Subject: Folding camera quadcopter for next season

We sell leisure drones to retail chains, which put their own names on them and reopen the price every year. For next season we need a camera quadcopter with folding arms, for beginners and families. We expect 60,000 a year. It sits at the cheap end of the middle range, so between two equal answers we take the cheaper.

It must weigh less than 250 g at take-off, the limit of class C0. In flight it may measure up to 380 by 330 mm over the rotors and 100 mm high. Folded by hand, with its rotors on, it must fit within 190 by 170 mm. One charge should give 12 minutes in the air. For gusts, full thrust should be at least one and a half times the weight.

The pilot sees a live picture on a phone and turns the view from level to straight down in two seconds or less. Indoors the drone should hold its place over the floor without satellites. It should sense obstacles on all four sides. Some chains sell it without that function, so the sensing unit must fit and come off without tools. We want red lights at the front and at every rotor.

The battery comes out by hand, can't go in the wrong way, and charges from an ordinary USB-C phone charger. People will fly in dry weather, from floors and paving.

Our maker is a plastics moulder with a board assembly line. His presses run one colour a shot, and he wants moulds with side-moving cores kept few. Final assembly is by hand, with screwdrivers and soldering irons.

# The design

**What 210 grams asks of the air**

I set the take-off mass at 210 g, which leaves 40 g under the class limit. Each rotor then carries 52.5 g, or 0.52 N, in hover. A 134 mm rotor needs ideally about 2.0 W for that. A 100 mm rotor would need 134/100 as much, a third more, and flight time is already tight, so the large rotor wins.

The rotors stand 206 mm apart across and 156 mm along. Over the blade tips that gives 340 by 290 mm, with 22 mm between front and rear discs. The discs begin 36 mm from the centre line, just outside the body.

**Arms that pass over each other**

Each arm is 86 mm from hinge to rotor and folds 107 degrees about an upright axis. Front and rear hinges are only 83 mm apart, so four arms at one height would run into each other. I put the front arms high and the rear arms low, with 26 mm between their rotors. The rear pair folds forward first, and the front pair then folds back over it.

The alternative is arms that fold downward, but they would reach some 45 mm below the feet and make the folded drone far taller. Each rotor has two loose blades on their own screws, which lie back along the arm. A rigid 134 mm propeller beside the folded body would reach past its nose or tail.

**A hinge without a pin**

The lower shell carries a hollow plastic post, 6.6 mm across at its foot, and the arm's sleeve turns on it with 0.2 mm of play. A boss of the upper shell goes down inside the post, props its tip and takes the closing screw. A steel pin would add four pieces and still need a screw beside it.

The front sleeve is 12.7 mm long, so play alone lets the rotor move up or down by 0.2/12.7 x 86 = 1.4 mm. A spring leaf against a cam near the sleeve's foot takes up the play there and holds the arm open or shut. The leaf is 301 stainless, 0.6 by 3 mm, and rests on posts 9 and 24 mm from its nose. At its highest lift it carries 20 N: 20 x 9 x 24/33 = 131 N mm, over a section modulus of 0.18 mm³, is about 730 MPa, which spring-hard 301 can take, since even full-hard strip yields only at 965 MPa or more.

The detent should open at about 0.055 N m, to be tested. A rotor's peak torque is 0.013 N m. With the rotor directions as set, this torque pushes every arm toward folding, so the detent has to hold it.

**Motors and one cell**

The motor is a bought 1503 outrunner of 4,000 rpm/V, which gives 2.4 mN m an ampere.

| | Torque | Speed |
|---|---|---|
| Hover | 5.4 mN m | 5,600 rpm |
| 95 g of thrust | 9.7 mN m | 7,500 rpm |
| Motor, steady | 8 mN m | |
| Motor, peak | 13 mN m | |

Full thrust is therefore for short bursts. No gearing is needed.

Two cells in series would halve the current, but 5 V from a phone charger can't fill them without a step-up charger. I take one 3.7 V, 1,600 mAh pouch cell of 33 g. The price is up to 22 A, so the supply runs through 18 AWG leads and a blade plug rated for 25 A.

The blades are glass-filled nylon. At 7,500 rpm a blade of about 1.3 g, with its centre of mass 32 mm from the rotor's axis, pulls on its screw with some 25 N. Over the 11 mm² of plastic beside the 2.4 mm hole, that is under 3 MPa. The screw's thread is the weaker section: 25 N some 1.8 mm above the bell makes 45 N mm, or about 280 MPa over its 0.16 mm³ if the preload is lost. Its strength class and tightening torque must be set before release.

**The battery as a drawer**

The cell sits in a welded case, 32.8 mm wide, 86 mm long and 14.6 mm high, which slides in from the tail. A loose pouch under a door would leave soft foil in children's hands. The top edges of the case are bevelled by 3 mm, and so are the corners of the tail opening, so it enters one way up only. A shoulder near its tail is 37.6 mm across, against an opening of 35 mm, so it can't go in tail first either. The USB-C socket and two charge lamps are in the part that stands out of the tail. Pulling the drawer cuts off everything.

**Turning the view**

A 6 mm stepper gear motor lies inside the camera pod on the tilt axis, its shaft keyed into the left cheek. A motor beside the pod would widen the nose. One step is 360/20/136 = 0.13 degrees, and 453 steps a second give 60 degrees a second. The pod runs onto its upper stop at each start and counts from there, so it needs no angle sensor. Even if all of about 10 g sat at the lens face, 14 mm out, it would ask 1.4 mN m. The motor gives 12.

A second camera looks down through the belly and measures drift over the floor.

**Seeing obstacles over the rotors**

Four infrared emitters look out of a turret at a height of 82 mm, 17 mm above the highest front blades. One receiver serves all four sides: a cone in the dark dome, which passes infrared, mirrors level echoes down onto it. Four receivers would do the same with more parts. The turret's spigot goes 8 mm into a plinth, where two tongues snap over it and a four-pin plug connects. A rib lets it in one way round only.

**Plastics for 60,000 a year**

At this volume all housings are injection moulded, mostly in ABS. The lights are separate red polycarbonate pieces, because the presses run one colour a shot. Openings at which the mould halves shut on each other lean 3 degrees, so the arm windows and the battery opening need no side cores. Those remain in four moulds: the upper shell, the turret cap and the two camera cheeks. The leaf is bent from flat wire, and the blade screw is cold headed with its shoulder.

**Wires through a moving hinge**

Three motor leads and two light leads run in each arm. They pass the sleeve on the side that slackens as the arm folds. A slotted post grips the motor leads before their solder joints. On each board, leads of unlike use have plugs of unlike width; the six light plugs may be swapped.

**Putting it together**

1. Screw each motor to its deck, lay the five wires into the open arm, and weld on the cap.
2. Fit the nose, the camera and the belly cover to the lower shell.
3. Drop in the four leaves, push the arms onto their posts, and screw down the battery tunnel and the main board.
4. Solder the motor leads from above and plug in the rest.
5. Plug in the turret's lead, close the upper shell from below with six screws, and add the blades, turret and battery.

A blade changes with one screw. A broken lead inside a welded arm means a new arm.

**Check against the brief**

| Target | Verdict |
|---|---|
| Under 250 g | Met, 210 g, or about 218 g with the larger cell |
| 380 x 330 x 100 mm | Met, 340 x 290 x 93 mm |
| Folded 190 x 170 mm | Met, about 168 x 151 mm with the blades laid back; the larger cell, 65 mm long instead of 52, makes it 168 x 164 mm |
| 12 minutes | Just missed at an average of 30 W: 5.9 Wh/30 W = 11.8 minutes, with the cell emptied. Calm hover at an estimated 6.5 A gives longer; to be tested. The drawer must grow for a 2,000 mAh cell, at about 218 g in all: 7.4 Wh/32 W = 13.9 minutes emptied, or 13.9 x 0.9 = 12.5 with a tenth left in the cell, which a flight must confirm |
| Thrust 1.5 times weight | 4 x 95/210 = 1.8 by estimate, or 4 x 95/218 = 1.7 with the larger cell; to be tested |
| View down in 2 s | Met, 90/60 = 1.5 s |
| Live picture, holding place, obstacle sensing | Provided; to be tested |
| Turret and battery by hand | Met; forces to be tested |
| Battery one way only, USB-C | Met; the bevels stop it upside down, and the shoulder stops it tail first, where otherwise only its finger ridges and its latch would |
| Red lights | Met, at both eyes and all four motors |
| Floors and paving | Met, for raised joints of less than 8 mm; feet 6 mm shorter would leave only 2 mm under the body, which such joints can touch |
| Few side cores | Met, four moulds |
| Final assembly with screwdrivers and soldering irons | Missed as drawn: the arm caps and the battery case are welded by ultrasound, and lenses, windows and small boards are glued. We must ask the maker whether he can weld and glue these beforehand; if not, caps and case need screws, and the glued pieces need screws or clips |
| Price | Not costed; bought parts, moulds and hand work must be priced before release |

Weak spots I accept:
- The rear hinge housings clear the ground by 8 mm, and the swinging camera by 8.6 mm. That does for paving, but grass stays out.
- Charging at 0.5 A takes over three hours, and with the 2,000 mAh cell over four.
- Nothing is sealed against rain.

The drone has no separate stop button, and with children about I don't leave it at that. A key on the handset must halt all four rotors, and the speed controllers must cut off all four as soon as one is blocked. Neither is in the model yet; both have to be designed in, and both to be tested.

The model that follows still has the 1,600 mAh cell. A cell 13 mm longer reaches under the latch's tongue, which needs that room to dip, and under the charging leads there. Latch and leads must be laid out anew, and the drawer lengthened, before release.

design.py (build123d, millimetres) builds the pieces and their assembly, and ends with product, the parts list, where each made piece names the folder of its shop programs. Its other words: bodies: what moves as one, the first standing still; joins: how the copies of a body hold; joints: a tree, each at 0 in the pose drawn; stops: copies that meet at the end of a range; cables: drawn only; order: each copy with the way it comes from, and how far; show: about six seconds of the product at work; bends: pressed aside as the other moves; limbs: a latch, tab or flap that bends as part of its piece; yearly: how many are made in a year; spec: the ratings, loads, sizes and flows of such a product; drives: what moves each axis; tools: tool points with their payload; balances: it walks, flies, swims or balances. Part 1 of 3:

FILE: design.py
"""Folding-arm camera quadcopter, 210 g. The nose points to -y, the aircraft's left is +x."""

import functools
import math

from build123d import *


# ---------------------------------------------------------------- skeleton
MOTOR_X, MOTOR_Y = 103, 78
EYE_TOP = {"front": 58, "rear": 32}  # top of the blade eyes
ARM_LENGTH, ARM_SWEEP = 86, 25
FOLD = 107
HINGE_X = MOTOR_X - ARM_LENGTH * math.cos(math.radians(ARM_SWEEP))
HINGE_Y = MOTOR_Y - ARM_LENGTH * math.sin(math.radians(ARM_SWEEP))
END_SIGN = {"front": -1, "rear": 1}
PIVOT_R = 5
TILT_Y, TILT_Z, TILT, CAMERA_DIP = -54, 20.2, 90, 12
# Rotor: end, side, hand (1 turns anticlockwise from above), the rotor's angle, and the swing of its two blades
ROTORS = {
    "front left": ("front", 1, -1, 68, (-9, 5)),
    "front right": ("front", -1, 1, 19, (8, 26)),
    "rear left": ("rear", 1, 1, 35, (-4, 3)),
    "rear right": ("rear", -1, -1, 52, (7, 14)),
}

# ---------------------------------------------------------------- moulding and screws
# Bosses and short ribs meet the walls without root radii
BACK_WALL, WALL, THIN, DRAFT, SIDE_DRAFT, PLAY = 1.4, 1.2, 1.1, 0.7, 2, 0.2
SHUT_DRAFT = 3  # the edges of windows at which the mould's halves shut on each other
CORNER_R, ROOT_R = WALL / 2, 0.4  # inside corners between walls; the roots of long ribs
BOSS_D, PILOT_D, CLEAR_D, HEAD_BORE = 3.6, 1.35, 1.9, 3.7  # for 1.7 tapping screws
SMALL_BOSS_D, SMALL_PILOT_D, SMALL_CLEAR_D, SMALL_HEAD_BORE = 3.2, 1.1, 1.6, 3.1  # for 1.4 tapping screws

# ---------------------------------------------------------------- body
NOSE_Y, TAIL_Y, CHIN_Y, TRAY_Z, BELLY_Z = -73, 59, -35, 32.5, 4
SEAM = {"front": 36, "rear": 15.3}
SEAM_LINE = [(-12, SEAM["front"]), (20, SEAM["rear"])]  # y, z: where the seam runs down the flank
# y, spine height, spine half width, ridge x and z, shoulder x and z, top of the flank x and z
BACK_ROWS = [
    (-76, 41.6, 14, 19.2, 51.3, 27.5, 50.7, 30.6, 41),
    (-58, 49.4, 14, 18, 53, 27.2, 52.6, 31.3, 42.5),
    (-44, 52, 13, 16.8, 54.4, 27, 54.2, 31.6, 48.5),
    (-30, 53.6, 11.5, 15.3, 54.6, 24.3, 53.8, 29.5, 48.6),
    (-14, 54.2, 9.5, 13.3, 54, 19, 52, 23.2, 46),
    (2, 54.2, 7.5, 12, 53.5, 17.5, 50.8, 21.4, 44),
    (20, 52.3, 6, 11.5, 51.6, 18, 49, 21.3, 42),
    (45, 49.4, 6, 11.5, 48.6, 18.2, 46, 21.2, 40),
    (53, 48, 6, 11.3, 47.2, 17.4, 44.6, 20.3, 39),
    (61, 44.2, 6, 10.5, 43.5, 15.2, 41.4, 17.8, 37),
]
# z, outer x, y where it leaves the flank, front and rear corner y, y where it returns
FAIRING_ROWS = [(13, 33.3, 12, 35, 49.5, 58), (20, 32.6, 13, 35.5, 49.5, 58), (27, 28.8, 19, 37, 48.5, 56.5), (35, 19.5, 30, 39, 47, 52)]
LUG_X, LUG_ROWS = 15.4, [(2, 31.4, 10, 28, 47.5, 55), (5, 32.7, 7, 27.4, 48.8, 56.5), (21, 33.6, 4.5, 27, 49.6, 58.2)]
BONNET_X, BONNET_FLOOR = 14.4, [(-77, 40), (-58, 47.4)]  # the sunken panel between the horns: half width; y, z
GRILLE_Y, GRILLE_COUNT, GRILLE_PITCH = -57.2, 11, 2.4
CHEEK_VENT_COUNT, CHEEK_VENT_FIRST, CHEEK_VENT_STEP = 8, (-65.5, 42.4), (2.35, 0.72)
TAIL_VENT_COUNT, TAIL_VENT_FIRST, TAIL_VENT_STEP = 7, (15.4, 34.4), (-0.75, 2.4)
BUTTON_Y, BUTTON_D, BUTTON_TOP, BUTTON_SEAT = 7.5, 8.6, 54.3, 50.6
BUTTON_TRAVEL, BUTTON_PLAY = 0.25, 0.35
STRIP_AT, STRIP_LENGTH, STRIP_WIDTH, STRIP_SEAT = Location((0, 33.3, 50.8), (-6.6, 0, 0)), 25, 2.4, -1.8
NOSE_SCREW = (24, -63)
INSERT_SCREW_X, INSERT_SCREW_Z, INSERT_LUG_Y = 7.5, 37.4, -68
HATCH = (13, -24.3, 17)  # belly opening: half width, front, rear
HATCH_SCREW_Y, HATCH_SEAT = (-28.6, 21.5), 4.4  # the heads lie sunk in the cover
DOWN_CAMERA_Y = 10.5
RAIL_X, RAIL_GAP = 14.7, (26, 52)  # the battery's outer rails leave a gap for the wires
BRIDGE_X, BRIDGE_FROM = 7, 19  # two inner rails carry it across

# ---------------------------------------------------------------- nose
EYE_AT, EYE_YAW, EYE_DROOP = (23.2, -79.8, 41.4), 22, 8
EYE_SIZE, MESH_SIZE = (12.6, 14), (8.6, 9.2)
MESH_D, MESH_PITCH = 1.15, 1.7
MESH_DEPTH, EYE_PIPE_SIZE, EYE_PIPE_Z = 0.5, (3.6, 1.1), 5.5
EYE_BOARD_D, EYE_BOARD_Y, EYE_LAMP_R, EYE_PADS = 11, -74.6, 4.3, [(-2.2, 0), (2.2, 0)]

# ---------------------------------------------------------------- arms
ARM_WIDTH, ARM_CORNER, DRUM_R, CAP_RISE = 10, 2, 6.8, 2.1
JOURNAL_D, JOURNAL_DRAFT, COLLAR_R, END_PLAY = 6.6, 0.55, 4.9, 0.15
# A sleeve in the drum bears on the whole journal and keeps the wires off it: its wall, and how far it passes the arm below and above
SLEEVE_WALL, SLEEVE_DROP, SLEEVE_RISE = 0.9, 1, {"front": 0.4, "rear": 7}
CAM_R, CAM_FROM, CAM_TO = 7.7, 180 + ARM_SWEEP - FOLD, 180 + ARM_SWEEP
CAM_RAMP, CAM_FALL, CAM_CORNER = 10.5, 0.6, 1.5  # each ramp's angle, its fall, and the radius at its top
ROOT_FLOOR, ROOT_LENGTH, STOP_FROM = 2.5, 11, 5.7  # the arm's thick floor, whose edge is the cam and bears on the stop
# Along the arm, underside, seam
ARM_ROWS = {
    "front": [(0, 36.3, 45.5), (8, 36.3, 45.5), (74, 30.4, 39.6), (80, 30.4, 39.6)],
    "rear": [(0, 7.6, 12.9), (10, 7.6, 12.9), (17, 5, 12.9), (74, 3.7, 12.9), (80, 3.7, 12.9)],
}
POD_R, POD_FOOT_R, POD_HEIGHT = 10.5, 9.6, 12.8
POD_TOP = {end: z - 16 for end, z in EYE_TOP.items()}
# Leg: z, inner and outer edge from the motor's axis, half width
LEG_ROWS = [(-6, 1.8, 6.6, 2.3), (-5, 1.2, 7.2, 2.9), (29, 0.6, 9.5, 3.7), (38, 0.4, 9.9, 3.9)]  # the ground lies at the first z, 8 under the body
DECK_T, DECK_SCREW_R, WELL_DEPTH, BULKHEADS = 1.3, 7.15, 1.6, (28, 68)
# The leaf gives 22 N a mm, and its nose stands high enough to take up the play of the journal and of its own seat first.
# At either stop it then presses on a ramp with 9 N; the cam lifts it by 0.9 at most, to 20 N and 720 MPa.
# Greased, the detent opens at about 0.055 N m, four times a rotor's peak torque.
LEAF_T, LEAF_WIDTH, LEAF_OFF = 0.6, 3, 7.8
LEAF_SPANS, LEAF_OVERHANG = (9, -24), 1  # from its nose to its two posts, along y; how far it runs on past them
LEAF_BEND, LEAF_RADIUS, LEAF_FLANK = 30, 2.4, 0.95
FORK_X, FORK_AHEAD, FORK_SLOT = 11.2, 4.5, 0.7
LIGHT_BOARD_D, THIN_BOARD = 18, 0.8
LIGHT_SEAT, LIGHT_PADS = 5.2, [(-1.8, -1), (-1.8, 1)]
LAMP_R, LAMP_ANGLES, PIPE_D, PIPE_LENGTH = 7.9, (45, 135, 225, 315), 2.2, 3.3  # a light pipe of the ring stands over each lamp

# ---------------------------------------------------------------- rotors
RING_HEIGHT, RING_FLOOR = 4.5, 1
BELL_D, MOTOR_HEIGHT = 17.5, 10.4
MOTOR_BASE_R = 7.4
MOTOR_SCREW_R, MOTOR_SCREW_ANGLES, LEAD_R = 5, (0, 120, 240), 5
BLADE_EYE_D, BLADE_EYE_HEIGHT, SHOULDER_D, BLADE_HEAD_D, BLADE_HEAD_HEIGHT, BLADE_PLAY = 5.6, 4.5, 2.2, 3.6, 1, 0.15
# From the pivot: leading edge ahead and its height, trailing edge behind and its height, thickness; heights from the eye's underside
BLADE_ROWS = [
    (1.9, 1.7, 3.2, -1.7, 2.2, 1.9),
    (5, 4, 3.7, -3.2, 1.6, 1.7),
    (12, 7.4, 4.5, -6, 0.2, 1.5),
    (22, 8.7, 5, -8.2, -0.7, 1.35),
    (35, 8, 4.8, -8.2, -0.5, 1.2),
    (50, 5.6, 3.9, -6.6, 0.4, 1.05),
    (58, 4, 3.2, -4.6, 1, 1),
    (62, 2.8, 2.7, -2.4, 1.5, 0.95),
]
BLADE_LEAD, BLADE_LAG = 127.5, 134.4  # how far a blade swings until it meets the other's eye
BLADE_PARTING = 2.7  # the eye's widest line
BLADE_LAND = 0.7  # blunt edges

# ---------------------------------------------------------------- turret
TURRET_Y, HEAD_SIZE, HEAD_BOTTOM, HEAD_SEAM, HEAD_TOP = -24.8, (23, 27.6), 67, 69.6, 84
NECK_Y, NECK_SIZE = -25.6, (18, 21.2)
PLINTH_Y, PLINTH_SIZE, PLINTH_TOP = -25.3, (24, 33.5), 57
WINDOW_Z, WINDOW_D, DOME_RISE = 76, 4.8, 2.6
PANELS = ([((18.4, 10), 0.3)], [((11, 9.6), 0.15), ((8, 7), 0.3)])  # sunken round the windows, at the ends and on the flanks: size, depth
SPIGOT_SIZE, SPIGOT_BOTTOM, TURRET_POST_Y = (14.4, 16.8), 49, 5.5
KEY_X, KEY_SIZE = 3.5, (1.6, 1)  # a rib on the spigot's front lets it into the well one way only
CATCH_WIDTH, CATCH_BARB = 3, 0.4  # two tongues of the well snap over the spigot's floor: about 9 N on, 13 N off
EMITTER_AXIS, RECEIVER_HEIGHT, SHADE_BORE = 1, 4, 7.2  # over the turret's board
TURRET_BOARD_Z = WINDOW_Z - EMITTER_AXIS - THIN_BOARD
MIRROR_D, MIRROR_DEPTH, STEM_D = 2.8, 1.8, 3.6  # the cone in the dome's tip, and the stem under it
PLINTH_SCREW_Y, PLINTH_SEAT = (-39, -12.2), 49.6
GRIP, SEAT_PLAY = 0.04, 0.15  # how far a bought plug's contacts give; room round what is glued in
HEADER_SIZE, HEADER_PITCH = (8.4, 2.2), 2  # 2 mm pin header
TURRET_BOARD_SIZE, TURRET_PADS = (17, 21), [(-5.6, -4.6), (-5.6, -7.2), (5.6, -7.2), (5.6, -4.6)]

# ---------------------------------------------------------------- camera
CAMERA_SIZE, CAMERA_FRONT, CAMERA_BACK = (22, 19.4), 11, 9.5
BEZEL_D, BEZEL_DEPTH, LENS_D = 22.6, 3, 12.5
TRUNNION_D, TRUNNION_END, GEAR_MOTOR_D, GEAR_MOTOR_X, GEAR_SHAFT = 8.4, 13.4, 6, (-7.5, 11.3), (2, 1.5, 16)
TILT_LUG, CABLE_WAY = (1.6, 5.6), 6.6  # the stop lug's width and reach; length of the hole that the camera's plugs pass
CHEEK_X, CHEEK_SCREW_Y, CHEEK_CABLE_Y, CHEEK_PILOT = (11.4, 17.5), (-54.4, -43.2), -48.8, 4.6
CHEEK_OUTLINE = [(-60, 14.2), (-42, 14.2), (-39.5, TRAY_Z), (-57.5, TRAY_Z), (-60, 25)]
MODULE_SIZE, MODULE_HEIGHTS, MODULE_BARREL_D = 8, (2.8, 2.4), 6
ENCODER_T = 1.6  # the nose camera carries its JPEG encoder on its back

# ---------------------------------------------------------------- battery and boards
PACK_X, PACK_Y, PACK_Z, PACK_SEAM, PACK_WALL = 16.4, (-19, 67), (15.4, 30), 24, 1
PACK_KEY = 3  # the lid's long edges are bevelled, and the tail's window with them: the pack enters one way up only
GRIP_RIDGES, GRIP_RISE = (61.2, 63.2, 65.2), 0.6
SHOULDER_REACH, SHOULDER_Y = 2.4, (63, 64.2)  # on both sides of the tray's tail, wider than the window: the pack can't enter tail first
CELL_SIZE, CELL_Y = (30, 52, 10), 21
# About 5 N of the thumb frees the latch; its skirt lands on the tray's rim before its root is strained by 2 %
LATCH_ROOT, LATCH_WIDTH, LATCH_T, LATCH_FACE, LATCH_BARB, LATCH_TRAVEL = 47, 11, 1.8, 56.8, 1, 2.8
CHARGE_BOARD_SIZE, CHARGE_BOARD_AT, CHARGE_BOARD_PINS = (27, 13), (0, PACK_Y[1] - 7.8, 19.8), [(-11.3, -4.2), (11.3, -4.2)]
CHARGE_PADS, CHARGE_LAMPS = [(x, -4.6) for x in (3.4, 5.6, 7.8)], [(11.2, 4.9), (7.8, 4.9)]
USB_WINDOW, USB_RISE = (9.6, 3.9), 1.65  # for a USB-C receptacle, 8.94 x 3.26
PACK_SOCKET_SIZE, PACK_SOCKET_AT = (12, 6.5, 5.4), (0, PACK_Y[0] + 1.3, 18.4)
BLADE_X, BLADE_Z, PLUG_NECK, PLUG_FLANGE = 3.5, 21.2, 6.2, 7.7
TUNNEL_X, TUNNEL_Y, TUNNEL_ROOF, TUNNEL_EARS = PACK_X + 0.3, (-19.5, 52), PACK_Z[1] + 0.3, [(15.6, -24.6), (20.4, 51.2)]
MAIN_BOARD_SIZE, MAIN_BOARD_AT, MAIN_BOARD_T = (35, 74), (0, 7, 34.6), 1
MAIN_SCREWS = [(x, y) for x in (-14.5, 14.5) for y in (-15, 40.8)]
SWITCH_HEIGHT, SWITCH_PROP_Y = 4.3, 8.6
VIDEO_BOARD_SIZE, VIDEO_BOARD_AT, VIDEO_SCREWS = (24, 28), (0, -9.8, 7.4), [(-9.7, -11.3), (9.7, 11.3)]
VIDEO_SOCKETS, VIDEO_RIBBON = {"supply": (5, -10.6, 6), "nose": (-4, -10.6, 4)}, (2.5, 10.9)  # x, y, poles
# JST SH sockets on the main board: x, y, poles, angle. On each board, leads of unlike use have plugs of unlike width, so that none fits another's socket
POLE_WORDS = {2: "Two-pole", 4: "Four-pole", 5: "Five-pole", 6: "Six-pole"}
SOCKETS = {
    "front left light": (14, -26, 2, 90), "front right light": (-14, -26, 2, 90),
    "rear left light": (6.6, 40.4, 2, 0), "rear right light": (-6.6, 40.4, 2, 0),
    "left eye": (8.4, -26.5, 2, 90), "right eye": (-8.4, -26, 2, 90),
    "tilt": (-8.6, -18.6, 4, 90), "video": (0, -18.4, 6, 0), "turret": (8.6, -19.1, 5, 90),
}
SUPPLY_PADS, SUPPLY_HOLE = [(side * 2.6, -25.2) for side in (1, -1)], 1.8
PHASE_X, PHASE_Y = 15.8, {"front": (-9.5, -5, -0.5), "rear": (16.5, 21, 25.5)}
RADIO_PAD, WIFI_PAD = (0, 42.2), (-10.2, 1.1)


# ================================================================ shapes that the pieces share
def tan(degrees):
    return math.tan(math.radians(degrees))


def polar(r, degrees, x=0, y=0):
    return x + r * math.cos(math.radians(degrees)), y + r * math.sin(math.radians(degrees))


def outline(points, blend=0):
    """A closed wire through points in space; blend is how far each corner is rounded off."""
    points = [Vector(p) for p in points]
    blends = blend if isinstance(blend, (list, tuple)) else [blend] * len(points)
    corners = []
    for k, (p, b) in enumerate(zip(points, blends)):
        ways = points[k - 1] - p, points[(k + 1) % len(points)] - p
        corners.append([p + w.normalized() * min(b, 0.45 * w.length) for w in ways])
    edges = []
    for k, (p, b) in enumerate(zip(points, blends)):
        if b:
            edges.append(Edge.make_bezier(corners[k][0], p, corners[k][1]))
        edges.append(Edge.make_line(corners[k][1], corners[(k + 1) % len(points)][0]))
    return Wire(edges)


def inward(points):
    """For each corner of a flat polygon, the step that moves both its sides in by 1."""
    pairs = list(zip(points, [*points[1:], points[0]]))
    hand = math.copysign(1, sum(a[0] * b[1] - a[1] * b[0] for a, b in pairs))
    normals = [Vector(a[1] - b[1], b[0] - a[0]).normalized() * hand for a, b in pairs]
    return [(normals[k - 1] + n) / (1 + normals[k - 1].dot(n)) for k, n in enumerate(normals)]


def inset(points, by):
    return [(p[0] + by * s.X, p[1] + by * s.Y) for p, s in zip(points, inward(points))]


def between(rows, at):
    """The row at that station, on curves that pass through the given rows and never overshoot them."""
    k = max(i for i in range(len(rows) - 1) if i == 0 or rows[i][0] <= at)
    rates = [[(v - u) / (b[0] - a[0]) for u, v in zip(a, b)] for a, b in zip(rows, rows[1:])]
    slopes = [rates[0], *([2 * p * q / (p + q) if p * q > 0 else 0 for p, q in zip(a, b)] for a, b in zip(rates, rates[1:])), rates[-1]]
    h = rows[k + 1][0] - rows[k][0]
    t = (at - rows[k][0]) / h
    return [(1 + 2 * t) * (1 - t) ** 2 * a + t * (1 - t) ** 2 * h * p + t * t * (3 - 2 * t) * b + t * t * (t - 1) * h * q
            for a, b, p, q in zip(rows[k], rows[k + 1], slopes[k], slopes[k + 1])]


def along(line, at):
    """The height of a polyline, which runs on level past its ends."""
    for a, b in zip(line, line[1:]):
        if a[0] <= at <= b[0]:
            return a[1] + (b[1] - a[1]) * (at - a[0]) / (b[0] - a[0])
    return line[0][1] if at < line[0][0] else line[-1][1]


def flowing(section, first, last, count, blend, wall, axis):
    """A smooth loft along "y" or "z" through section(station); with wall, the room inside it."""
    wires = []
    for k in range(count):
        at = first + (last - first) * k / (count - 1)
        points, ahead, behind = section(at), section(at + 1), section(at - 1)
        moved = []
        for p, a, b, step in zip(points, ahead, behind, inward(points)):
            slope = (Vector(a) - Vector(b)).dot(step.normalized()) / 2
            u, v, _ = Vector(p) + step * wall * math.hypot(1, slope)
            moved.append((u, at, v) if axis == "y" else (u, v, at))
        wires.append(outline(moved, [b and max(b - 0.4 * wall, 0.4) for b in blend]))
    return Solid.make_loft(wires)


def both_sides(half):
    return [*half, *((-x, z) for x, z in reversed(half))]


def prism(points, root, tip, draft=DRAFT, blend=0):
    """A drafted prism along z: the outline holds at its tip and grows toward its root."""
    grown = inset(points, -abs(tip - root) * tan(draft))
    return Solid.make_loft([outline([(*p, z) for p in ring], blend) for ring, z in ((grown, root), (points, tip))], ruled=True)


def oblong(x0, x1, y0, y1):
    return [(x0, y0), (x1, y0), (x1, y1), (x0, y1)]


def sector(r0, r1, first, last):
    angles = [first + (last - first) * k / 4 for k in range(5)]
    return [*(polar(r1, a) for a in angles), *(polar(r0, a) for a in reversed(angles))]


def centred(size, x=0, y=0):
    return oblong(x - size[0] / 2, x + size[0] / 2, y - size[1] / 2, y + size[1] / 2)


def less(size, by):
    return [s - 2 * by for s in size]


def bevelled(size, x, y, corner):
    w, h = size[0] / 2, size[1] / 2
    return [(x + u, y + v) for u, v in both_sides([(w - corner, h), (w, h - corner), (w, corner - h), (w - corner, -h)])]


def rib(x0, x1, y0, y1, root, tip, draft=DRAFT):
    return prism(oblong(x0, x1, y0, y1), root, tip, draft)


def block(x0, x1, y0, y1, z0, z1):
    return Solid.make_box(abs(x1 - x0), abs(y1 - y0), abs(z1 - z0), Plane((min(x0, x1), min(y0, y1), min(z0, z1))))


def peg(x, y, root, tip, d, draft=DRAFT):
    """A drafted post or core pin along z, d across at its tip."""
    height, plane = abs(tip - root), Plane((x, y, root), z_dir=(0, 0, tip - root))
    return Solid.make_cone(d / 2 + height * tan(draft), d / 2, height, plane) if draft else Solid.make_cylinder(d / 2, height, plane)


def turned(profile, x=0, y=0):
    """A solid of revolution about z through (radius, z)."""
    return Pos(x, y) * Solid.revolve(Face(outline([(r, 0, z) for r, z in profile])), 360, Axis.Z)


def pilot(x, y, mouth, floor, d=PILOT_D):
    """A cored hole for a tapping screw, with its lead-in."""
    way = math.copysign(1, floor - mouth)
    return turned([(0, mouth - way * 0.01), (d / 2 + 0.3, mouth - way * 0.01), (d / 2, mouth + way * 0.3), (d / 2, floor), (0, floor)], x, y)


def across(points, axis, reach=200):
    """A profile drawn through everything along "x" (points are y, z) or "y" (points are x, z)."""
    ring = [(-reach, *p) if axis == "x" else (p[0], -reach, p[1]) for p in points]
    return Solid.extrude(Face(outline(ring)), (2 * reach, 0, 0) if axis == "x" else (0, 2 * reach, 0))


def beyond(line, side, axis, shift=0):
    """All that lies above (1) or below (-1) a seam."""
    line = [(-300, line[0][1]), *line, (300, line[-1][1])]
    return across([*((a, z + shift) for a, z in line), (300, side * 300), (-300, side * 300)], axis)


def paired(*solids):
    return [*solids, *(s.mirror(Plane.YZ) for s in solids)]


def united(*solids):
    return solids[0].fuse(*solids[1:])


def creases(solid, where, hollow=False):
    """The edges at which two faces meet in a ridge, or with hollow in a valley; where chooses them by their middles, taken on the left side."""
    normals = {}
    for face in solid.faces():
        for edge in face.edges().filter_by(lambda edge: where(abs((edge @ 0.5).X), (edge @ 0.5).Y, (edge @ 0.5).Z)):
            normals.setdefault(edge, []).append(face.normal_at(edge @ 0.5))
    sharp = {edge: pair for edge, pair in normals.items() if len(pair) == 2 and pair[0].get_angle(pair[1]) > 20}
    return [edge for edge, (a, b) in sharp.items() if solid.is_inside(edge @ 0.5 + (a - b).normalized() * 0.05) == hollow]


UPRIGHT = (Align.CENTER, Align.CENTER, Align.MIN)
ALONG_Y = Location(Plane.XZ)  # z points to the nose, y points up
ALONG_X = Location(Plane.YZ)  # z points to the left, y points up


# ================================================================ body
def flank_x(y, z):
    x, top = between(BACK_ROWS, y)[7:]
    return x + (top - z) * tan(SIDE_DRAFT)


def seam_x(y):
    return flank_x(y, along(SEAM_LINE, y))


def back_section(y):
    _, spine_z, spine_x, *rest = between(BACK_ROWS, y)
    return both_sides([(spine_x, spine_z), *zip(rest[::2], rest[1::2]), (flank_x(y, 10), 10)])


def keel_x(y, z):
    return seam_x(max(y, -7)) - (along(SEAM_LINE, y) - z) * tan(SIDE_DRAFT)


def keel_section(y):
    return both_sides([(keel_x(y, 41), 41), (keel_x(y, 8), 8), (keel_x(y, 8) - 4.4, BELLY_Z - 1.5)])


def tray_section(y):
    x = flank_x(y, SEAM["front"]) - max(0, y + 14) ** 2 / 16
    return both_sides([(x + 0.2, 42), (x - 0.05, 34.8), (x - 3.9, TRAY_Z - 1.5)])


def swelling(rows, inner=14):
    def section(z):
        _, x, leaves, front, rear, returns = between(rows, z)
        return [(inner, leaves), (x, front), (x, rear), (inner, returns)]
    return section


@functools.cache
def upper_skin(wall=0.0):
    """The upper shell's outer body; with wall, the room inside it."""
    back = flowing(back_section, BACK_ROWS[0][0], BACK_ROWS[-1][0], 22, [0, 0, 0.9, 1.4, 0, 0, 1.4, 0.9, 0, 0], wall, "y")
    fairing = flowing(swelling(FAIRING_ROWS), FAIRING_ROWS[0][0], FAIRING_ROWS[-1][0] - wall, 7, [0, 5.5, 5.5, 0], wall, "z")
    tail = across([(TAIL_Y - wall - (z - SEAM["rear"]) * tan(SIDE_DRAFT), z) for z in (0, 70)] + [(80, 70), (80, 0)], "x")
    (y0, z0), (y1, z1) = BONNET_FLOOR
    bonnet = across([(y0 - 3, z0 - 1.17 - wall * 1.1), (y1 + wall, z1 - wall * 0.7), (y1 + wall + 1, 60), (y0 - 3, 60)], "x") & rib(-BONNET_X - wall, BONNET_X + wall, -90, 0, 62, 36, 1)
    return united(back.cut(bonnet), *paired(fairing)).cut(tail)


def upper_room():
    """The room inside the upper shell, rounded where the walls meet."""
    room = upper_skin(BACK_WALL)
    return room.fillet(BACK_WALL / 2, creases(room, lambda x, y, z: z > SEAM["rear"] and (y > TAIL_Y - 3 or NOSE_Y < y < GRILLE_Y - 3 and x < BONNET_X + 3)))


@functools.cache
def lower_bodies(wall=0.0):
    """The keel, the tray under the nose, and the lug under the left rear hinge; with wall, the rooms inside them."""
    keel = flowing(keel_section, CHIN_Y - 3, BACK_ROWS[-1][0], 18, [0, 1.5, 0, 0, 1.5, 0], wall, "y").cut(block(-40, 40, -80, 80, 0, BELLY_Z + wall))
    chin = across([(CHIN_Y + wall + 5, 0), (CHIN_Y + wall, 9), (CHIN_Y + wall - 1.2, 50), (-60, 50), (-60, 0)], "x")
    tail = across([(TAIL_Y - wall + (z - SEAM["rear"]) * tan(SIDE_DRAFT), z) for z in (0, 70)] + [(80, 70), (80, 0)], "x")
    tray = flowing(tray_section, BACK_ROWS[0][0], -6.5 - wall, 14, [0, 0.8, 0, 0, 0.8, 0], wall, "y").cut(block(-40, 40, -80, 80, 0, TRAY_Z + wall))
    lug = flowing(swelling(LUG_ROWS, LUG_X), LUG_ROWS[0][0] + wall, LUG_ROWS[-1][0], 7, [0, 5.5, 5.5, 0], wall, "z")
    corners = paired(prism(inset([(8.2, -41), (27, -41), (27, -22.2)], -wall), 0, 45, 1.5))
    return keel.cut(chin, tail, *corners), tray, lug


@functools.cache
def lower_skin(wall=0.0):
    """The lower shell's outer body."""
    keel, tray, lug = lower_bodies(wall)
    return united(keel, tray, *paired(lug))


def lower_room():
    """The room inside the lower shell, rounded where the walls meet."""
    keel, tray, lug = lower_bodies(WALL)
    x = HINGE_X - LEAF_OFF  # a foot in the chin's corner carries the front leaf's seat
    keel = keel.cut(*paired(rib(x - 2.3, x + 2.1, 7 - HINGE_Y, LEAF_SPANS[0] + LEAF_OVERHANG + 1.6 - HINGE_Y, 3, 42, 0.55)))
    keel = keel.fillet(CORNER_R, creases(keel, lambda x, y, z: z < TRAY_Z))
    tray = tray.fillet(CORNER_R, tray.faces().sort_by(Axis.Z)[0].edges().filter_by(GeomType.LINE, reverse=True))
    lug = lug.cut(pocket_wall("rear", 1))
    lug = lug.fillet(CORNER_R, lug.faces().sort_by(Axis.Z)[0].edges())
    return united(keel, tray, *paired(lug))


def hinge_at(end):
    return HINGE_X, END_SIGN[end] * HINGE_Y


def root_heights(end):
    _, bottom, seam = ARM_ROWS[end][0]
    return bottom, seam, seam + CAP_RISE


def sleeve_heights(end):
    bottom, _, top = root_heights(end)
    return bottom - SLEEVE_DROP, top + SLEEVE_RISE[end]


def journal_r(end, z):
    return JOURNAL_D / 2 - (z - sleeve_heights(end)[0]) * tan(JOURNAL_DRAFT)


def sleeve_r(end, z):
    return journal_r(end, z) + PLAY / 2 + SLEEVE_WALL


def about_hinge(end, points, swing=0):
    """Points along and across the left arm, as they lie in the body when it has folded that far."""
    x, y = hinge_at(end)
    turned_points = [polar(t, swing - ARM_SWEEP + 90, *polar(s, swing - ARM_SWEEP)) for s, t in points]
    return [(x + u, y - END_SIGN[end] * v) for u, v in turned_points]


def shut_line(end):
    """Height and half width of the line along which the shut arm meets its window's leaning edge: its seam in front, the foot of its flank at the rear."""
    bottom, seam, _ = root_heights(end)
    z = seam if end == "front" else bottom + ARM_CORNER
    return z, ARM_WIDTH / 2 - (seam - z) * tan(SIDE_DRAFT)


def arm_window(end):
    """The window that the left arm sweeps in the shell; the shut arm stops on its edge."""
    level, half = shut_line(end)
    (knee, _, high), (far, _, low) = ARM_ROWS[end][1:3]
    skew = (high - low) / (far - knee) * tan(SHUT_DRAFT)  # the edge follows the seam as it falls, so that the arm bears along its length
    points = [*about_hinge(end, [(0, -half - 0.3), (16, -half - 0.3), polar(34, 70)]), *about_hinge(end, [(s, half + 0.02 - skew * (s - knee)) for s in (34, 0)], FOLD)]
    bottom, _, top = root_heights(end)
    root, tip = (SEAM[end] - 3, top + 0.3) if end == "front" else (SEAM[end] + 3, bottom - 0.3)
    return prism(inset(points, abs(tip - level) * tan(SHUT_DRAFT)), root, tip, SHUT_DRAFT).fuse(peg(*hinge_at(end), root, tip, 2 * DRUM_R + 0.6))


def pocket_wall(end, root):
    """Closes the left arm's pocket toward the inside; the shut arm lies against it."""
    half = ARM_WIDTH / 2
    return prism(about_hinge(end, oblong(7.4, 32, half - 0.2, half + 1.5), FOLD), root, 34 if end == "front" else 21, 0.55)


def stop_side(end):
    """Half the arm's width at the top of its floor."""
    bottom, seam, _ = root_heights(end)
    return ARM_WIDTH / 2 - (seam - bottom - ROOT_FLOOR) * tan(SIDE_DRAFT)


def stop_outline(end):
    """The block on which the open left arm stops; in front a tab of the wall backs it."""
    face = -stop_side(end) - 0.02
    if end == "rear":
        return about_hinge(end, oblong(STOP_FROM, 12, face, face - 3))
    near, far, behind = about_hinge(end, [(STOP_FROM, face), (9.5, face), (STOP_FROM, face - 3)])
    heel = far[1] - 8
    return [near, far, (seam_x(heel) - 0.1, heel), (seam_x(heel) - 2.3, heel), behind]


def stop_block(end):
    return prism(stop_outline(end), skin_floor(end), root_heights(end)[0] + ROOT_FLOOR)


def stop_notch():
    """Room in the upper shell's rim for the front left stop."""
    _, (x, first), (_, last), *_ = stop_outline("front")
    return rib(x - 3.5, x + 2, first + 2, last - 0.3, SEAM["front"] - 3, root_heights("front")[0] + ROOT_FLOOR + PLAY, SHUT_DRAFT)


def hinge_ribs(end):
    """A pad under the front left arm, or three deep ribs under the rear one, tie the journal to the stop and the wall."""
    tip = sleeve_heights(end)[0] - 0.3
    if end == "front":
        return [prism(about_hinge(end, sector(JOURNAL_D / 2, 11, -92, 32)), skin_floor(end), tip)]
    return [prism(about_hinge(end, oblong(JOURNAL_D / 2, length, -0.7, 0.7), angle), skin_floor(end), tip) for angle, length in ((-90, 11), (-42, 10), (25, 9))]


def upper_nose_cut():
    return across([(NOSE_Y - 0.36, 0), (NOSE_Y + 0.24, 60), (-90, 60), (-90, 0)], "x")


def lower_nose_cut():
    return across([(NOSE_Y + 0.08, 28), (NOSE_Y - 0.08, 44), (-90, 44), (-90, 28)], "x")


def button_hole(grow=0.0):
    return peg(0, BUTTON_Y, BUTTON_TOP + 1, BUTTON_SEAT, BUTTON_D + 0.3 + 2 * grow)


def pack_bevels(grow=0.0):
    """The two corners that the battery's lid lacks."""
    x, z = PACK_X - PACK_KEY + grow * math.sqrt(2), PACK_Z[1]
    return paired(across([(x - 2, z + 2), (x + 7, z + 2), (x + 7, z - 7)], "y"))


def pack_window():
    return rib(-TUNNEL_X, TUNNEL_X, TAIL_Y - 4, TAIL_Y + 3, 10, TUNNEL_ROOF, SHUT_DRAFT).cut(*pack_bevels(0.3))


def cheek_vents():
    """The louvres in the left cheek, which a side core forms. The last two, at the arm's window, are blind."""
    places = [[a + k * s for a, s in zip(CHEEK_VENT_FIRST, CHEEK_VENT_STEP)] for k in range(CHEEK_VENT_COUNT)]
    slots = [ALONG_X * prism([(y + 0.1, z - 2), (y + 1.2, z - 2), (y - 0.1, z + 2), (y - 1.2, z + 2)], 36, 26.2) for y, z in places]
    return [*slots[:-2], *(slot.cut(upper_skin(0.4)) for slot in slots[-2:])]


def top_vents():
    tail = [Pos(*(a + k * s for a, s in zip(TAIL_VENT_FIRST, TAIL_VENT_STEP))) * block(-2.4, 2.4, -0.5, 0.5, 42.4, 55) for k in range(TAIL_VENT_COUNT)]
    nose = [Pos((k - (GRILLE_COUNT - 1) / 2) * GRILLE_PITCH, GRILLE_Y) * block(-0.5, 0.5, -1.4, 1.2, 45, 55) for k in range(GRILLE_COUNT)]
    return [*paired(*tail), *nose]


def plinth_cups():
    return [peg(0, y, 60, PLINTH_SEAT, BOSS_D + 0.3) for y in PLINTH_SCREW_Y]


def leaf_z(end):
    return root_heights(end)[0] + ROOT_FLOOR - 0.1 - LEAF_WIDTH


def leaf_ends():
    """Along y from the leaf's nose: each post, and the way from it to the leaf's end."""
    return [(span, math.copysign(1, span)) for span in LEAF_SPANS]


def leaf_keepers(end, root):
    """Two ribs that end just over the left detent leaf and keep it in its seat; in front, one of them joins the pocket's wall."""
    x, y = hinge_at(end)
    face, tip = x - LEAF_OFF, leaf_z(end) + LEAF_WIDTH + PLAY
    return [rib(face - 0.4, face + (3 if end == "front" and s > 0 else 1), y + span - s * 0.8, y + span + s * 0.7, root, tip) for span, s in leaf_ends()]


def hinge_boss(end):
    """The boss that goes down into the left journal and props its tip, and the crossed ribs that keep the arm down."""
    x, y = hinge_at(end)
    top, roof = sleeve_heights(end)[1] + END_PLAY - 0.05, 56
    ribs = [prism(centred(size, x, y), roof, top) for size in ((1.3, 2 * COLLAR_R), (2 * COLLAR_R - 0.8, 1.3))]
    boss = peg(x, y, roof, root_heights(end)[0] - 0.8, BOSS_D, JOURNAL_DRAFT).fuse(*ribs)
    return boss.cut(block(x - 6, x + 6, y - 6, y + 6, top - 1, 60).cut(upper_skin(WALL / 2)))


def make_upper_shell():
    inner = [peg(*NOSE_SCREW, 56, SEAM["front"], BOSS_D), *leaf_keepers("front", 56), pocket_wall("front", 56)]
    middle = [peg(0, y, 56, PLINTH_SEAT - WALL, BOSS_D + 2.6) for y in PLINTH_SCREW_Y]
    middle += [peg(0, BUTTON_Y, 56, BUTTON_SEAT, BUTTON_D + 2.6), STRIP_AT * block(-3, 3, -14.5, 14.5, STRIP_SEAT, 1)]
    room = upper_room().cut(*paired(*inner), *middle)
    with BuildPart() as shell:
        add(upper_skin().fillet(BACK_WALL / 2, creases(upper_skin(), lambda x, y, z: z > SEAM["rear"], hollow=True)))
        add(room, mode=Mode.SUBTRACT)
        add([beyond(SEAM_LINE, -1, "x"), upper_nose_cut()], mode=Mode.SUBTRACT)
        # Windows for the front arms and the battery; the hinge bosses stand in them and reach below the seam
        add([*paired(arm_window("front"), stop_notch()), pack_window()], mode=Mode.SUBTRACT)
        fillet(creases(shell.part, lambda x, y, z: HINGE_X - 6 < x < HINGE_X - 3 and 10 < y + HINGE_Y < 27 and z > root_heights("front")[2], hollow=True), ROOT_R)  # the pockets' walls
        add(paired(*(hinge_boss(end) for end in END_SIGN)))
        add([*paired(*cheek_vents()), *top_vents()], mode=Mode.SUBTRACT)
        # Openings for the turret's plinth, the power button and the light strip
        add([*plinth_cups(), *(peg(0, y, 47, PLINTH_SEAT + 1, CLEAR_D) for y in PLINTH_SCREW_Y),
             prism(bevelled([s + 3.2 for s in SPIGOT_SIZE], 0, NECK_Y, 1), 50, 58, 0),
             button_hole(),
             STRIP_AT * prism(centred((STRIP_WIDTH + 0.2, STRIP_LENGTH + 0.2)), -3, 2, 0, 1)], mode=Mode.SUBTRACT)
        tips = [(*hinge_at(end), root_heights(end)[0] - 0.8) for end in END_SIGN] + [(*NOSE_SCREW, SEAM["front"])]
        add(paired(*(pilot(x, y, z, z + 5.6) for x, y, z in tips)), mode=Mode.SUBTRACT)
    return shell.part


def shell_screws():
    """x, y and head seat of the three left screws that close the body."""
    return [(*hinge_at(end), root_heights(end)[0] - 0.8 - WALL) for end in END_SIGN] + [(*NOSE_SCREW, SEAM["front"] - WALL)]


def shell_counterbores():
    return paired(*(peg(x, y, z - 4.5, z, HEAD_BORE) for x, y, z in shell_screws()))


def skin_floor(end):
    return TRAY_Z if end == "front" else LUG_ROWS[0][0]


def journal(end):
    """The hollow post on which an arm turns, with its thrust collar and lead-in."""
    (foot, top), seat, floor = sleeve_heights(end), root_heights(end)[0] - 0.8, skin_floor(end) + 0.5
    r, tip, bore, collar = JOURNAL_D / 2, journal_r(end, top), (BOSS_D + 0.15) / 2, foot - 0.05
    mouth = bore + (top - seat) * tan(JOURNAL_DRAFT)
    return turned([(0, floor), (COLLAR_R + 0.05, floor), (COLLAR_R, collar), (r + 0.25, collar), (r, collar + 0.25), (tip, top - 0.4), (tip - 0.3, top - 0.1),
                   (mouth + 0.3, top - 0.1), (mouth, top - 0.4), (bore, seat), (0, seat)], *hinge_at(end))


def leaf_seat(end):
    """The left detent leaf drops between staggered posts onto two ledges, and bends between the two posts behind it."""
    x, y = hinge_at(end)
    face, z = x - LEAF_OFF, leaf_z(end)
    back, root, tip = face - LEAF_T, skin_floor(end) + 0.5, z + LEAF_WIDTH
    posts = []
    for span, s in leaf_ends():
        post, last = y + span, y + span + s * (LEAF_OVERHANG + PLAY)
        posts += [rib(back - 1.6, back - 0.04, post, last + s * 1.3, root, tip),
                  rib(back - 1.6, face + 2, last, last + s * 1.3, root, tip),
                  rib(face + PLAY, face + 1.6, post - s * 3.8, post - s * 2.4, root, tip),
                  rib(back - 1.5, face + 1, post - s * 3.4, last + s * 0.8, root, z)]
    return posts


def battery_rails():
    """The left rails on which the battery slides. The outer one dips behind a ramp, and there carries the wires clear of the leaf's edge."""
    deck, (front, rear), low = SEAM["rear"], RAIL_GAP, root_heights("rear")[0] + ROOT_FLOOR + 0.1
    outer, inner = (rib(x - WALL / 2, x + WALL / 2, first, TAIL_Y - 0.9, 3, deck, 0.55) & lower_skin(WALL / 2) for x, first in ((RAIL_X, TUNNEL_Y[0]), (BRIDGE_X, BRIDGE_FROM)))
    return [outer.cut(across([(front - 8, deck), (front, deck - 2.5), (front + 0.2, low), (rear - 0.2, low), (rear, deck + 1), (front - 8, deck + 1)], "x")), inner]


def hatch_cups(d, rise):
    """Round the belly cover's two screws, up to that height over their seats."""
    return [peg(0, y, 1, HATCH_SEAT + rise, d) for y in HATCH_SCREW_Y]


def lead_fork(end):
    """The left motor's three leads are pressed into its slot, so that folding doesn't work their solder joints."""
    y, top = hinge_at(end)[1] - END_SIGN[end] * FORK_AHEAD, root_heights(end)[1] + 0.6
    slot = [(FORK_SLOT / 2 + 0.4, top + 0.01), (FORK_SLOT / 2 + 0.02, top - 0.5), (FORK_SLOT / 2 - 0.02, top - 5)]
    post = rib(FORK_X - 1.6, FORK_X + 1.6, y - 0.6, y + 0.6, (TRAY_Z if end == "front" else BELLY_Z) + 0.5, top)
    return post.cut(Pos(FORK_X) * across(both_sides(slot), "y"))


def fold_notch(end):
    """Where the deep part of the left arm passes the lower shell's rim as it shuts."""
    near, floor, side = (7.6, TRAY_Z + WALL + 0.3, ARM_WIDTH / 2 + 0.3) if end == "front" else (9.5, 4.5, ARM_WIDTH / 2 - 0.15)
    return prism([*about_hinge(end, [polar(near, 35), polar(34, 55)]), *about_hinge(end, [(36, side), (near, side)], FOLD)], SEAM[end] + 4, floor, SHUT_DRAFT)


def make_lower_shell():
    floor, deck, tray = BELLY_Z + 0.5, SEAM["rear"], TRAY_Z + 0.5
    cheek_x = sum(CHEEK_X) / 2
    # What grows from the walls: the rear pocket, stops and their ribs, the rear leaf's seat, webs to the tunnel's posts
    inner = [pocket_wall("rear", 1), *(solid for end in END_SIGN for solid in (stop_block(end), *hinge_ribs(end))),
             *leaf_seat("rear"), rib(TUNNEL_EARS[1][0] - 0.2, TUNNEL_EARS[1][0] + 1.2, TUNNEL_EARS[1][1], TAIL_Y, 2, deck - 0.3)]
    with BuildPart() as shell:
        add(lower_skin().fillet(CORNER_R, creases(lower_skin(), lambda x, y, z: z < SEAM["front"], hollow=True)))
        add(lower_room().cut(*paired(*inner), *hatch_cups(HEAD_BORE + 4.4, 2.2)), mode=Mode.SUBTRACT)
        add([beyond(SEAM_LINE, 1, "x"), lower_nose_cut()], mode=Mode.SUBTRACT)
        add(paired(arm_window("rear").cut(stop_block("rear")), fold_notch("front"), fold_notch("rear")), mode=Mode.SUBTRACT)
        add(paired(stop_block("front") & beyond(SEAM_LINE, 1, "x", -0.8)))
        # Battery rails and the ribs under the tunnel, rounded into the floor and the tail
        add(paired(*battery_rails(), *(rib(RAIL_X, 18.4, y - 0.6, y + 0.6, floor + 0.3, deck) for y in (-10, 4))))
        inboard = lambda x, y, z: BRIDGE_X - WALL < x < RAIL_X - WALL / 4 and y > TUNNEL_Y[0] and z < deck
        outboard = lambda x, y, z: abs(x - RAIL_X) < WALL and TUNNEL_Y[0] - 1 < y < LUG_ROWS[0][2] + 2 and z < deck
        by_leaf = lambda x, y, z: RAIL_X < x < RAIL_X + WALL and LEAF_SPANS[1] / 2 < y - HINGE_Y < 0 and z < BELLY_Z + 1.5 * WALL
        fillet([edge for side in (inboard, outboard, by_leaf) for edge in creases(shell.part, side, hollow=True)], ROOT_R)
        # Journals, detent seats, lead forks and the nose bosses
        add(paired(*(solid for end in END_SIGN for solid in (journal(end), lead_fork(end))), *leaf_seat("front"), peg(*NOSE_SCREW, tray, SEAM["front"], HEAD_BORE + 2.4)))
        # The tunnel's posts, tabs that line up the upper shell and lugs for the nose insert
        add(paired(*(peg(x, y, z, deck, BOSS_D) for (x, y), z in zip(TUNNEL_EARS, (floor, skin_floor("rear") + 0.5))),
                   rib(seam_x(-69) - 2.85, seam_x(-69) - 1.6, -70.5, -67.5, tray + 0.4, SEAM["front"] + 1.5),
                   rib(INSERT_SCREW_X - 3, INSERT_SCREW_X + 3, INSERT_LUG_Y, INSERT_LUG_Y + WALL, tray, INSERT_SCREW_Z + 2)))
        add([peg(0, y, floor, HATCH_SEAT + 6.5, BOSS_D) for y in HATCH_SCREW_Y])
        # Screw holes, the belly opening and the way for the camera's cables
        add([*shell_counterbores(), *paired(*(peg(x, y, z - 0.5, z + WALL + 0.1, CLEAR_D) for x, y, z in shell_screws()))], mode=Mode.SUBTRACT)
        add(paired(*(pilot(x, y, deck, deck - 5) for x, y in TUNNEL_EARS), *(peg(cheek_x, y, TRAY_Z - 1, TRAY_Z + WALL + 0.05, CLEAR_D) for y in CHEEK_SCREW_Y),
                   rib(INSERT_SCREW_X - CLEAR_D / 2, INSERT_SCREW_X + CLEAR_D / 2, INSERT_LUG_Y - 1, INSERT_LUG_Y + 2, 42, INSERT_SCREW_Z - CLEAR_D / 2)), mode=Mode.SUBTRACT)
        add([*hatch_pilots(), prism(bevelled((2 * HATCH[0], HATCH[2] - HATCH[1]), 0, sum(HATCH[1:]) / 2, 0.5), BELLY_Z - 1, BELLY_Z + 2, 0),
             prism(bevelled((3.6, CABLE_WAY), 0.9 - cheek_x, CHEEK_CABLE_Y, 0.4), TRAY_Z - 1, TRAY_Z + WALL + 0.05, 0)], mode=Mode.SUBTRACT)
    return shell.part


def hatch_pilots():
    return [*hatch_cups(HEAD_BORE + 2.3, 1), *(pilot(0, y, HATCH_SEAT + 1, HATCH_SEAT + 5.6) for y in HATCH_SCREW_Y)]


def belly_openings():
    """Vents under the video board, screw holes and the downward camera's eye."""
    under = BELLY_Z - WALL
    with BuildPart(mode=Mode.PRIVATE) as vents:
        with BuildSketch(Plane.XY.offset(under)):
            with Locations((0, VIDEO_BOARD_AT[1])), GridLocations(2.8, 1, 7, 1):
                SlotOverall(16, 1.3, rotation=90)
        extrude(amount=WALL, taper=DRAFT)
    return [*vents.solids(), *hatch_cups(HEAD_BORE, 0), *(peg(0, y, under, HATCH_SEAT + 1, CLEAR_D) for y in HATCH_SCREW_Y),
            peg(0, DOWN_CAMERA_Y, under, BELLY_Z + 1.4, MODULE_BARREL_D + 0.3)]


def make_belly_cover():
    under, half = BELLY_Z - WALL, HATCH[0] + 2
    x0, y0, board_z = VIDEO_BOARD_AT
    with BuildPart() as cover:
        with BuildSketch(Plane.XY.offset(BELLY_Z)):
            with Locations((0, sum(HATCH_SCREW_Y) / 2)):
                RectangleRounded(2 * half, HATCH_SCREW_Y[1] - HATCH_SCREW_Y[0] + 7, 3)
        extrude(amount=-WALL, taper=DRAFT)
        chamfer(cover.edges().group_by(Axis.Z)[0], 0.5)
        # Cups for the screws' heads, posts for the video board, a fence round the downward camera, lips that enter the opening
        add([peg(0, y, BELLY_Z, HATCH_SEAT + 1, HEAD_BORE + 2) for y in HATCH_SCREW_Y])
        add([peg(x0 + x, y0 + y, BELLY_Z, board_z, SMALL_BOSS_D) for x, y in VIDEO_SCREWS])
        add(prism(centred([MODULE_SIZE + 2.3] * 2, 0, DOWN_CAMERA_Y), BELLY_Z, BELLY_Z + 3.6))
        add(paired(rib(HATCH[0] - 1.2, HATCH[0] - 0.2, -17, -3, BELLY_Z, BELLY_Z + 1.2), rib(5, 10, HATCH[2] - 1.2, HATCH[2] - 0.2, BELLY_Z, BELLY_Z + 1.2)))
        add([prism(centred([MODULE_SIZE + 0.2] * 2, 0, DOWN_CAMERA_Y), BELLY_Z + 4, BELLY_Z + 1.4), *belly_openings(),
             *(pilot(x0 + x, y0 + y, board_z, under + 0.8, SMALL_PILOT_D) for x, y in VIDEO_SCREWS)], mode=Mode.SUBTRACT)
    return cover.part


def eye_plane(side=1):
    yaw, droop = math.radians(EYE_YAW), math.radians(EYE_DROOP)
    normal = (side * math.sin(yaw) * math.cos(droop), -math.cos(yaw) * math.cos(droop), -math.sin(droop))
    return Plane((side * EYE_AT[0], *EYE_AT[1:]), (math.cos(yaw), side * math.sin(yaw), 0), normal)

@functools.cache
def nose_skin(wall=0.0):
    """Two horns that taper to the eyes, and the band between them."""
    _, _, spine_x, *rest = between(BACK_ROWS, NOSE_Y)
    rim, spine_z = flank_x(NOSE_Y, SEAM["front"]), along(BONNET_FLOOR, NOSE_Y)
    base = [(spine_x + 0.3, spine_z + 1), *zip(rest[::2], rest[1::2]), (rim, 34.8), (rim - 2.4, TRAY_Z), (spine_x + 2.5, TRAY_Z), (spine_x, 35.5)]
    w, h = EYE_SIZE[0] / 2 + 0.3, EYE_SIZE[1] / 2 + 0.3
    face = [(-w, 2.5), (-w + 3, h), (w - 2.8, h), (w, 2.5), (w, -h + 2.4), (w - 2.2, -h), (-w + 2.2, -h), (-w, -h + 2.4)]
    eye = eye_plane().offset(-wall)
    rings = [[(x, NOSE_Y + wall / 20, z) for x, z in inset(base, wall)], [eye.from_local_coords(p) for p in inset(face, wall * 0.8)]]
    horn = Solid.make_loft([outline(r, 1.2 - wall / 2) for r in rings], ruled=True)
    band = [(NOSE_Y + wall / 20, spine_z - wall), (NOSE_Y - 2.7 + wall, spine_z - 1.2 - wall * 0.6), (NOSE_Y - 2.5 + wall, 36 + wall * 0.4), (NOSE_Y + wall / 20, TRAY_Z + wall * 1.6)]
    return united(across(band, "x", spine_x + 4), *paired(horn))


def make_nose_insert():
    x, y, z = EYE_AT
    mesh = [(x + (i - (3 + j % 2) / 2) * MESH_PITCH * 0.95, z + (j - 2) * MESH_PITCH) for j in range(5) for i in range(4 + j % 2)]
    pipes = [eye_plane().from_local_coords((0, s * EYE_PIPE_Z, -0.6)) for s in (1, -1)]
    skin = Location(eye_plane()) * block(-6, 6, -6, 6, -MESH_DEPTH, 1)
    with BuildPart() as insert:
        add(nose_skin())
        # Ledges for the eye boards
        ledges = [ALONG_Y * rib(x + s * 4.3, x + s * 9.5, z + t * 1.1, z + t * 2.3, 84, -EYE_BOARD_Y) for s in (1, -1) for t in (1, -1)]
        add(nose_skin(WALL).cut(*paired(*ledges)), mode=Mode.SUBTRACT)
        add(paired(ALONG_Y * peg(INSERT_SCREW_X, INSERT_SCREW_Z, -NOSE_Y + 1.8, -INSERT_LUG_Y, BOSS_D)))
        # The mesh is blind and stays dark; light leaves through two slots behind each lens
        add(paired(ALONG_Y * pilot(INSERT_SCREW_X, INSERT_SCREW_Z, -INSERT_LUG_Y, -INSERT_LUG_Y + 5),
                   *(ALONG_Y * prism([polar(MESH_D / 2, 30 + 60 * k, u, v) for k in range(6)], 85, 76.2, 0) & skin for u, v in mesh),
                   *(ALONG_Y * prism(centred(less(EYE_PIPE_SIZE, -0.35), p.X, p.Z), 85, 76.2, 0) for p in pipes)), mode=Mode.SUBTRACT)
    return insert.part


def make_eye_lens():
    with BuildPart() as lens:
        with BuildSketch():
            RectangleRounded(*EYE_SIZE, 4.2)
            RectangleRounded(*MESH_SIZE, 2.4, mode=Mode.SUBTRACT)
        extrude(amount=WALL, taper=DRAFT)
        chamfer(lens.faces().sort_by(Axis.Z)[-1].edges(), 0.4)
        add([prism(centred(EYE_PIPE_SIZE, 0, s * EYE_PIPE_Z), 0, -1.2, 3, 0.4) for s in (1, -1)])  # light pipes
    return lens.part


def make_eye_board():
    with BuildPart() as board:
        Cylinder(EYE_BOARD_D / 2, THIN_BOARD, align=UPRIGHT)
    return board.part


def make_power_button():
    r, flange, foot = BUTTON_D / 2, BUTTON_SEAT - BUTTON_PLAY, MAIN_BOARD_AT[2] + MAIN_BOARD_T + SWITCH_HEIGHT
    with BuildPart() as button:
        with BuildSketch(Plane.XZ):  # cap, flange and stem
            Polygon((0, BUTTON_TOP), (r - 0.45, BUTTON_TOP), (r - 0.05, BUTTON_TOP - 0.4), (r, flange), (r + 1, flange), (r + 1.02, flange - 1),
                    (r - 1.1, flange - 1), (r - 1.2, BUTTON_TOP - WALL), (1.45, BUTTON_TOP - WALL), (1.25, foot), (0, foot), align=None)
        revolve(axis=Axis.Z)
    return button.part


def make_light_strip():
    with BuildPart() as strip:
        add(prism(centred((STRIP_WIDTH, STRIP_LENGTH)), STRIP_SEAT, 0.3, DRAFT, 1.1))
        with BuildSketch(Plane.XY.offset(STRIP_SEAT)):  # flange
            RectangleRounded(5.4, STRIP_LENGTH + 3, 1)
        extrude(amount=-1.1)
    return strip.part


# ================================================================ arms, drawn along +x from the hinge
def arm_seam(end):
    return [(s, seam) for s, _, seam in ARM_ROWS[end]]


def pod_side(end, z):
    """Radius of the pod, which is widest at the arm's seam."""
    bottom, seam = POD_TOP[end] - POD_HEIGHT, ARM_ROWS[end][-1][2]
    return POD_R - (POD_R - POD_FOOT_R) * (seam - z) / (seam - bottom)


@functools.cache
def arm_skin(end, wall=0.0):
    """Drum, beam and pod under the seam, with the leg or foot."""
    rings = []
    for s, bottom, seam in ARM_ROWS[end]:
        half = lambda z: ARM_WIDTH / 2 - wall - (seam - z) * tan(SIDE_DRAFT)
        rings.append(outline([(s, y, z) for y, z in both_sides([(half(seam + 1), seam + 1), (half(bottom + wall), bottom + wall)])], [0, ARM_CORNER - wall, ARM_CORNER - wall, 0]))
    beam = Solid.make_loft(rings, ruled=True).cut(block(-1, 1.5, -9, 9, 0, 60))
    bottom, seam, _ = root_heights(end)
    drum = peg(0, 0, seam + 1.5, bottom + wall, 2 * (DRUM_R - wall - (seam - bottom) * tan(DRAFT)))
    floor, top = POD_TOP[end] - POD_HEIGHT + wall, ARM_ROWS[end][-1][2] + 1.5
    side = [(pod_side(end, floor) - wall - 1.1, floor), (pod_side(end, floor + 1.1) - wall, floor + 1.1), (pod_side(end, top) - wall, top), (0, top)]
    if end == "rear":
        foot = LEG_ROWS[0][0] + wall
        return united(beam, drum, turned([(0, foot), (2.8 - wall * 0.85, foot), (4.4 - wall * 0.85, floor), *side], ARM_LENGTH))
    rows = LEG_ROWS if not wall else [(z, *between(LEG_ROWS[1:3], z)[1:]) for z in (LEG_ROWS[1][0] + wall, floor + 1.3)]
    rings = [outline([(ARM_LENGTH + u, v, z) for u, v in inset([(a, -w), (b, -w * 0.72), (b, w * 0.72), (a, w)], wall)], 2.2 - wall) for z, a, b, w in rows]
    return united(beam, drum, turned([(0, floor), *side], ARM_LENGTH), Solid.make_loft(rings, ruled=True))


def wire_window(end):
    """The gap in the drum above the cam, where the wires leave for the body."""
    bottom, seam, _ = root_heights(end)
    return prism(sector(4, 9, CAM_FROM - 2, CAM_TO + 2), seam + 2, bottom + ROOT_FLOOR, SHUT_DRAFT)


def arm_counterbores(end):
    bottom = POD_TOP[end] - POD_HEIGHT
    return [peg(ARM_LENGTH, side * DECK_SCREW_R, bottom - 1, bottom + WELL_DEPTH, SMALL_HEAD_BORE) for side in (1, -1)]


def detent_cam(end):
    """A ramp at each end, rounded into the arc; the chamfer below leads it past the leaf as the arm goes in."""
    with BuildPart(mode=Mode.PRIVATE) as cam:
        with BuildSketch(Plane.XY.offset(root_heights(end)[0] + ROOT_FLOOR)) as plan:
            with BuildLine():
                first, last = polar(CAM_R, CAM_FROM + CAM_RAMP), polar(CAM_R, CAM_TO - CAM_RAMP)
                ThreePointArc(first, polar(CAM_R, (CAM_FROM + CAM_TO) / 2), last)
                Polyline(last, polar(CAM_R - CAM_FALL, CAM_TO), (0, 0), polar(CAM_R - CAM_FALL, CAM_FROM), first)
            make_face()
            fillet(plan.vertices().sort_by_distance((0, 0, 0))[-2:], CAM_CORNER)
        extrude(amount=-SLEEVE_DROP - ROOT_FLOOR, taper=JOURNAL_DRAFT)
        chamfer(cam.edges().group_by(Axis.Z)[0], CAM_FALL)
    return cam.part


def sleeve(end):
    """With its thrust foot."""
    (foot, top), bottom = sleeve_heights(end), root_heights(end)[0]
    return turned([(0, foot), (COLLAR_R, foot), (COLLAR_R + 0.05, bottom + 0.5), (sleeve_r(end, bottom + 0.5), bottom + 0.5), (sleeve_r(end, top - 0.3), top - 0.3),
                   (sleeve_r(end, top) - 0.3, top), (0, top)])


def sleeve_bore(end, grow=0.0):
    foot, top = sleeve_heights(end)
    low, high = (journal_r(end, z) + PLAY / 2 + grow for z in (foot + 0.3, top))
    return turned([(0, foot - 0.01), (low + 0.3, foot - 0.01), (low, foot + 0.3), (high, top), (0, top)])
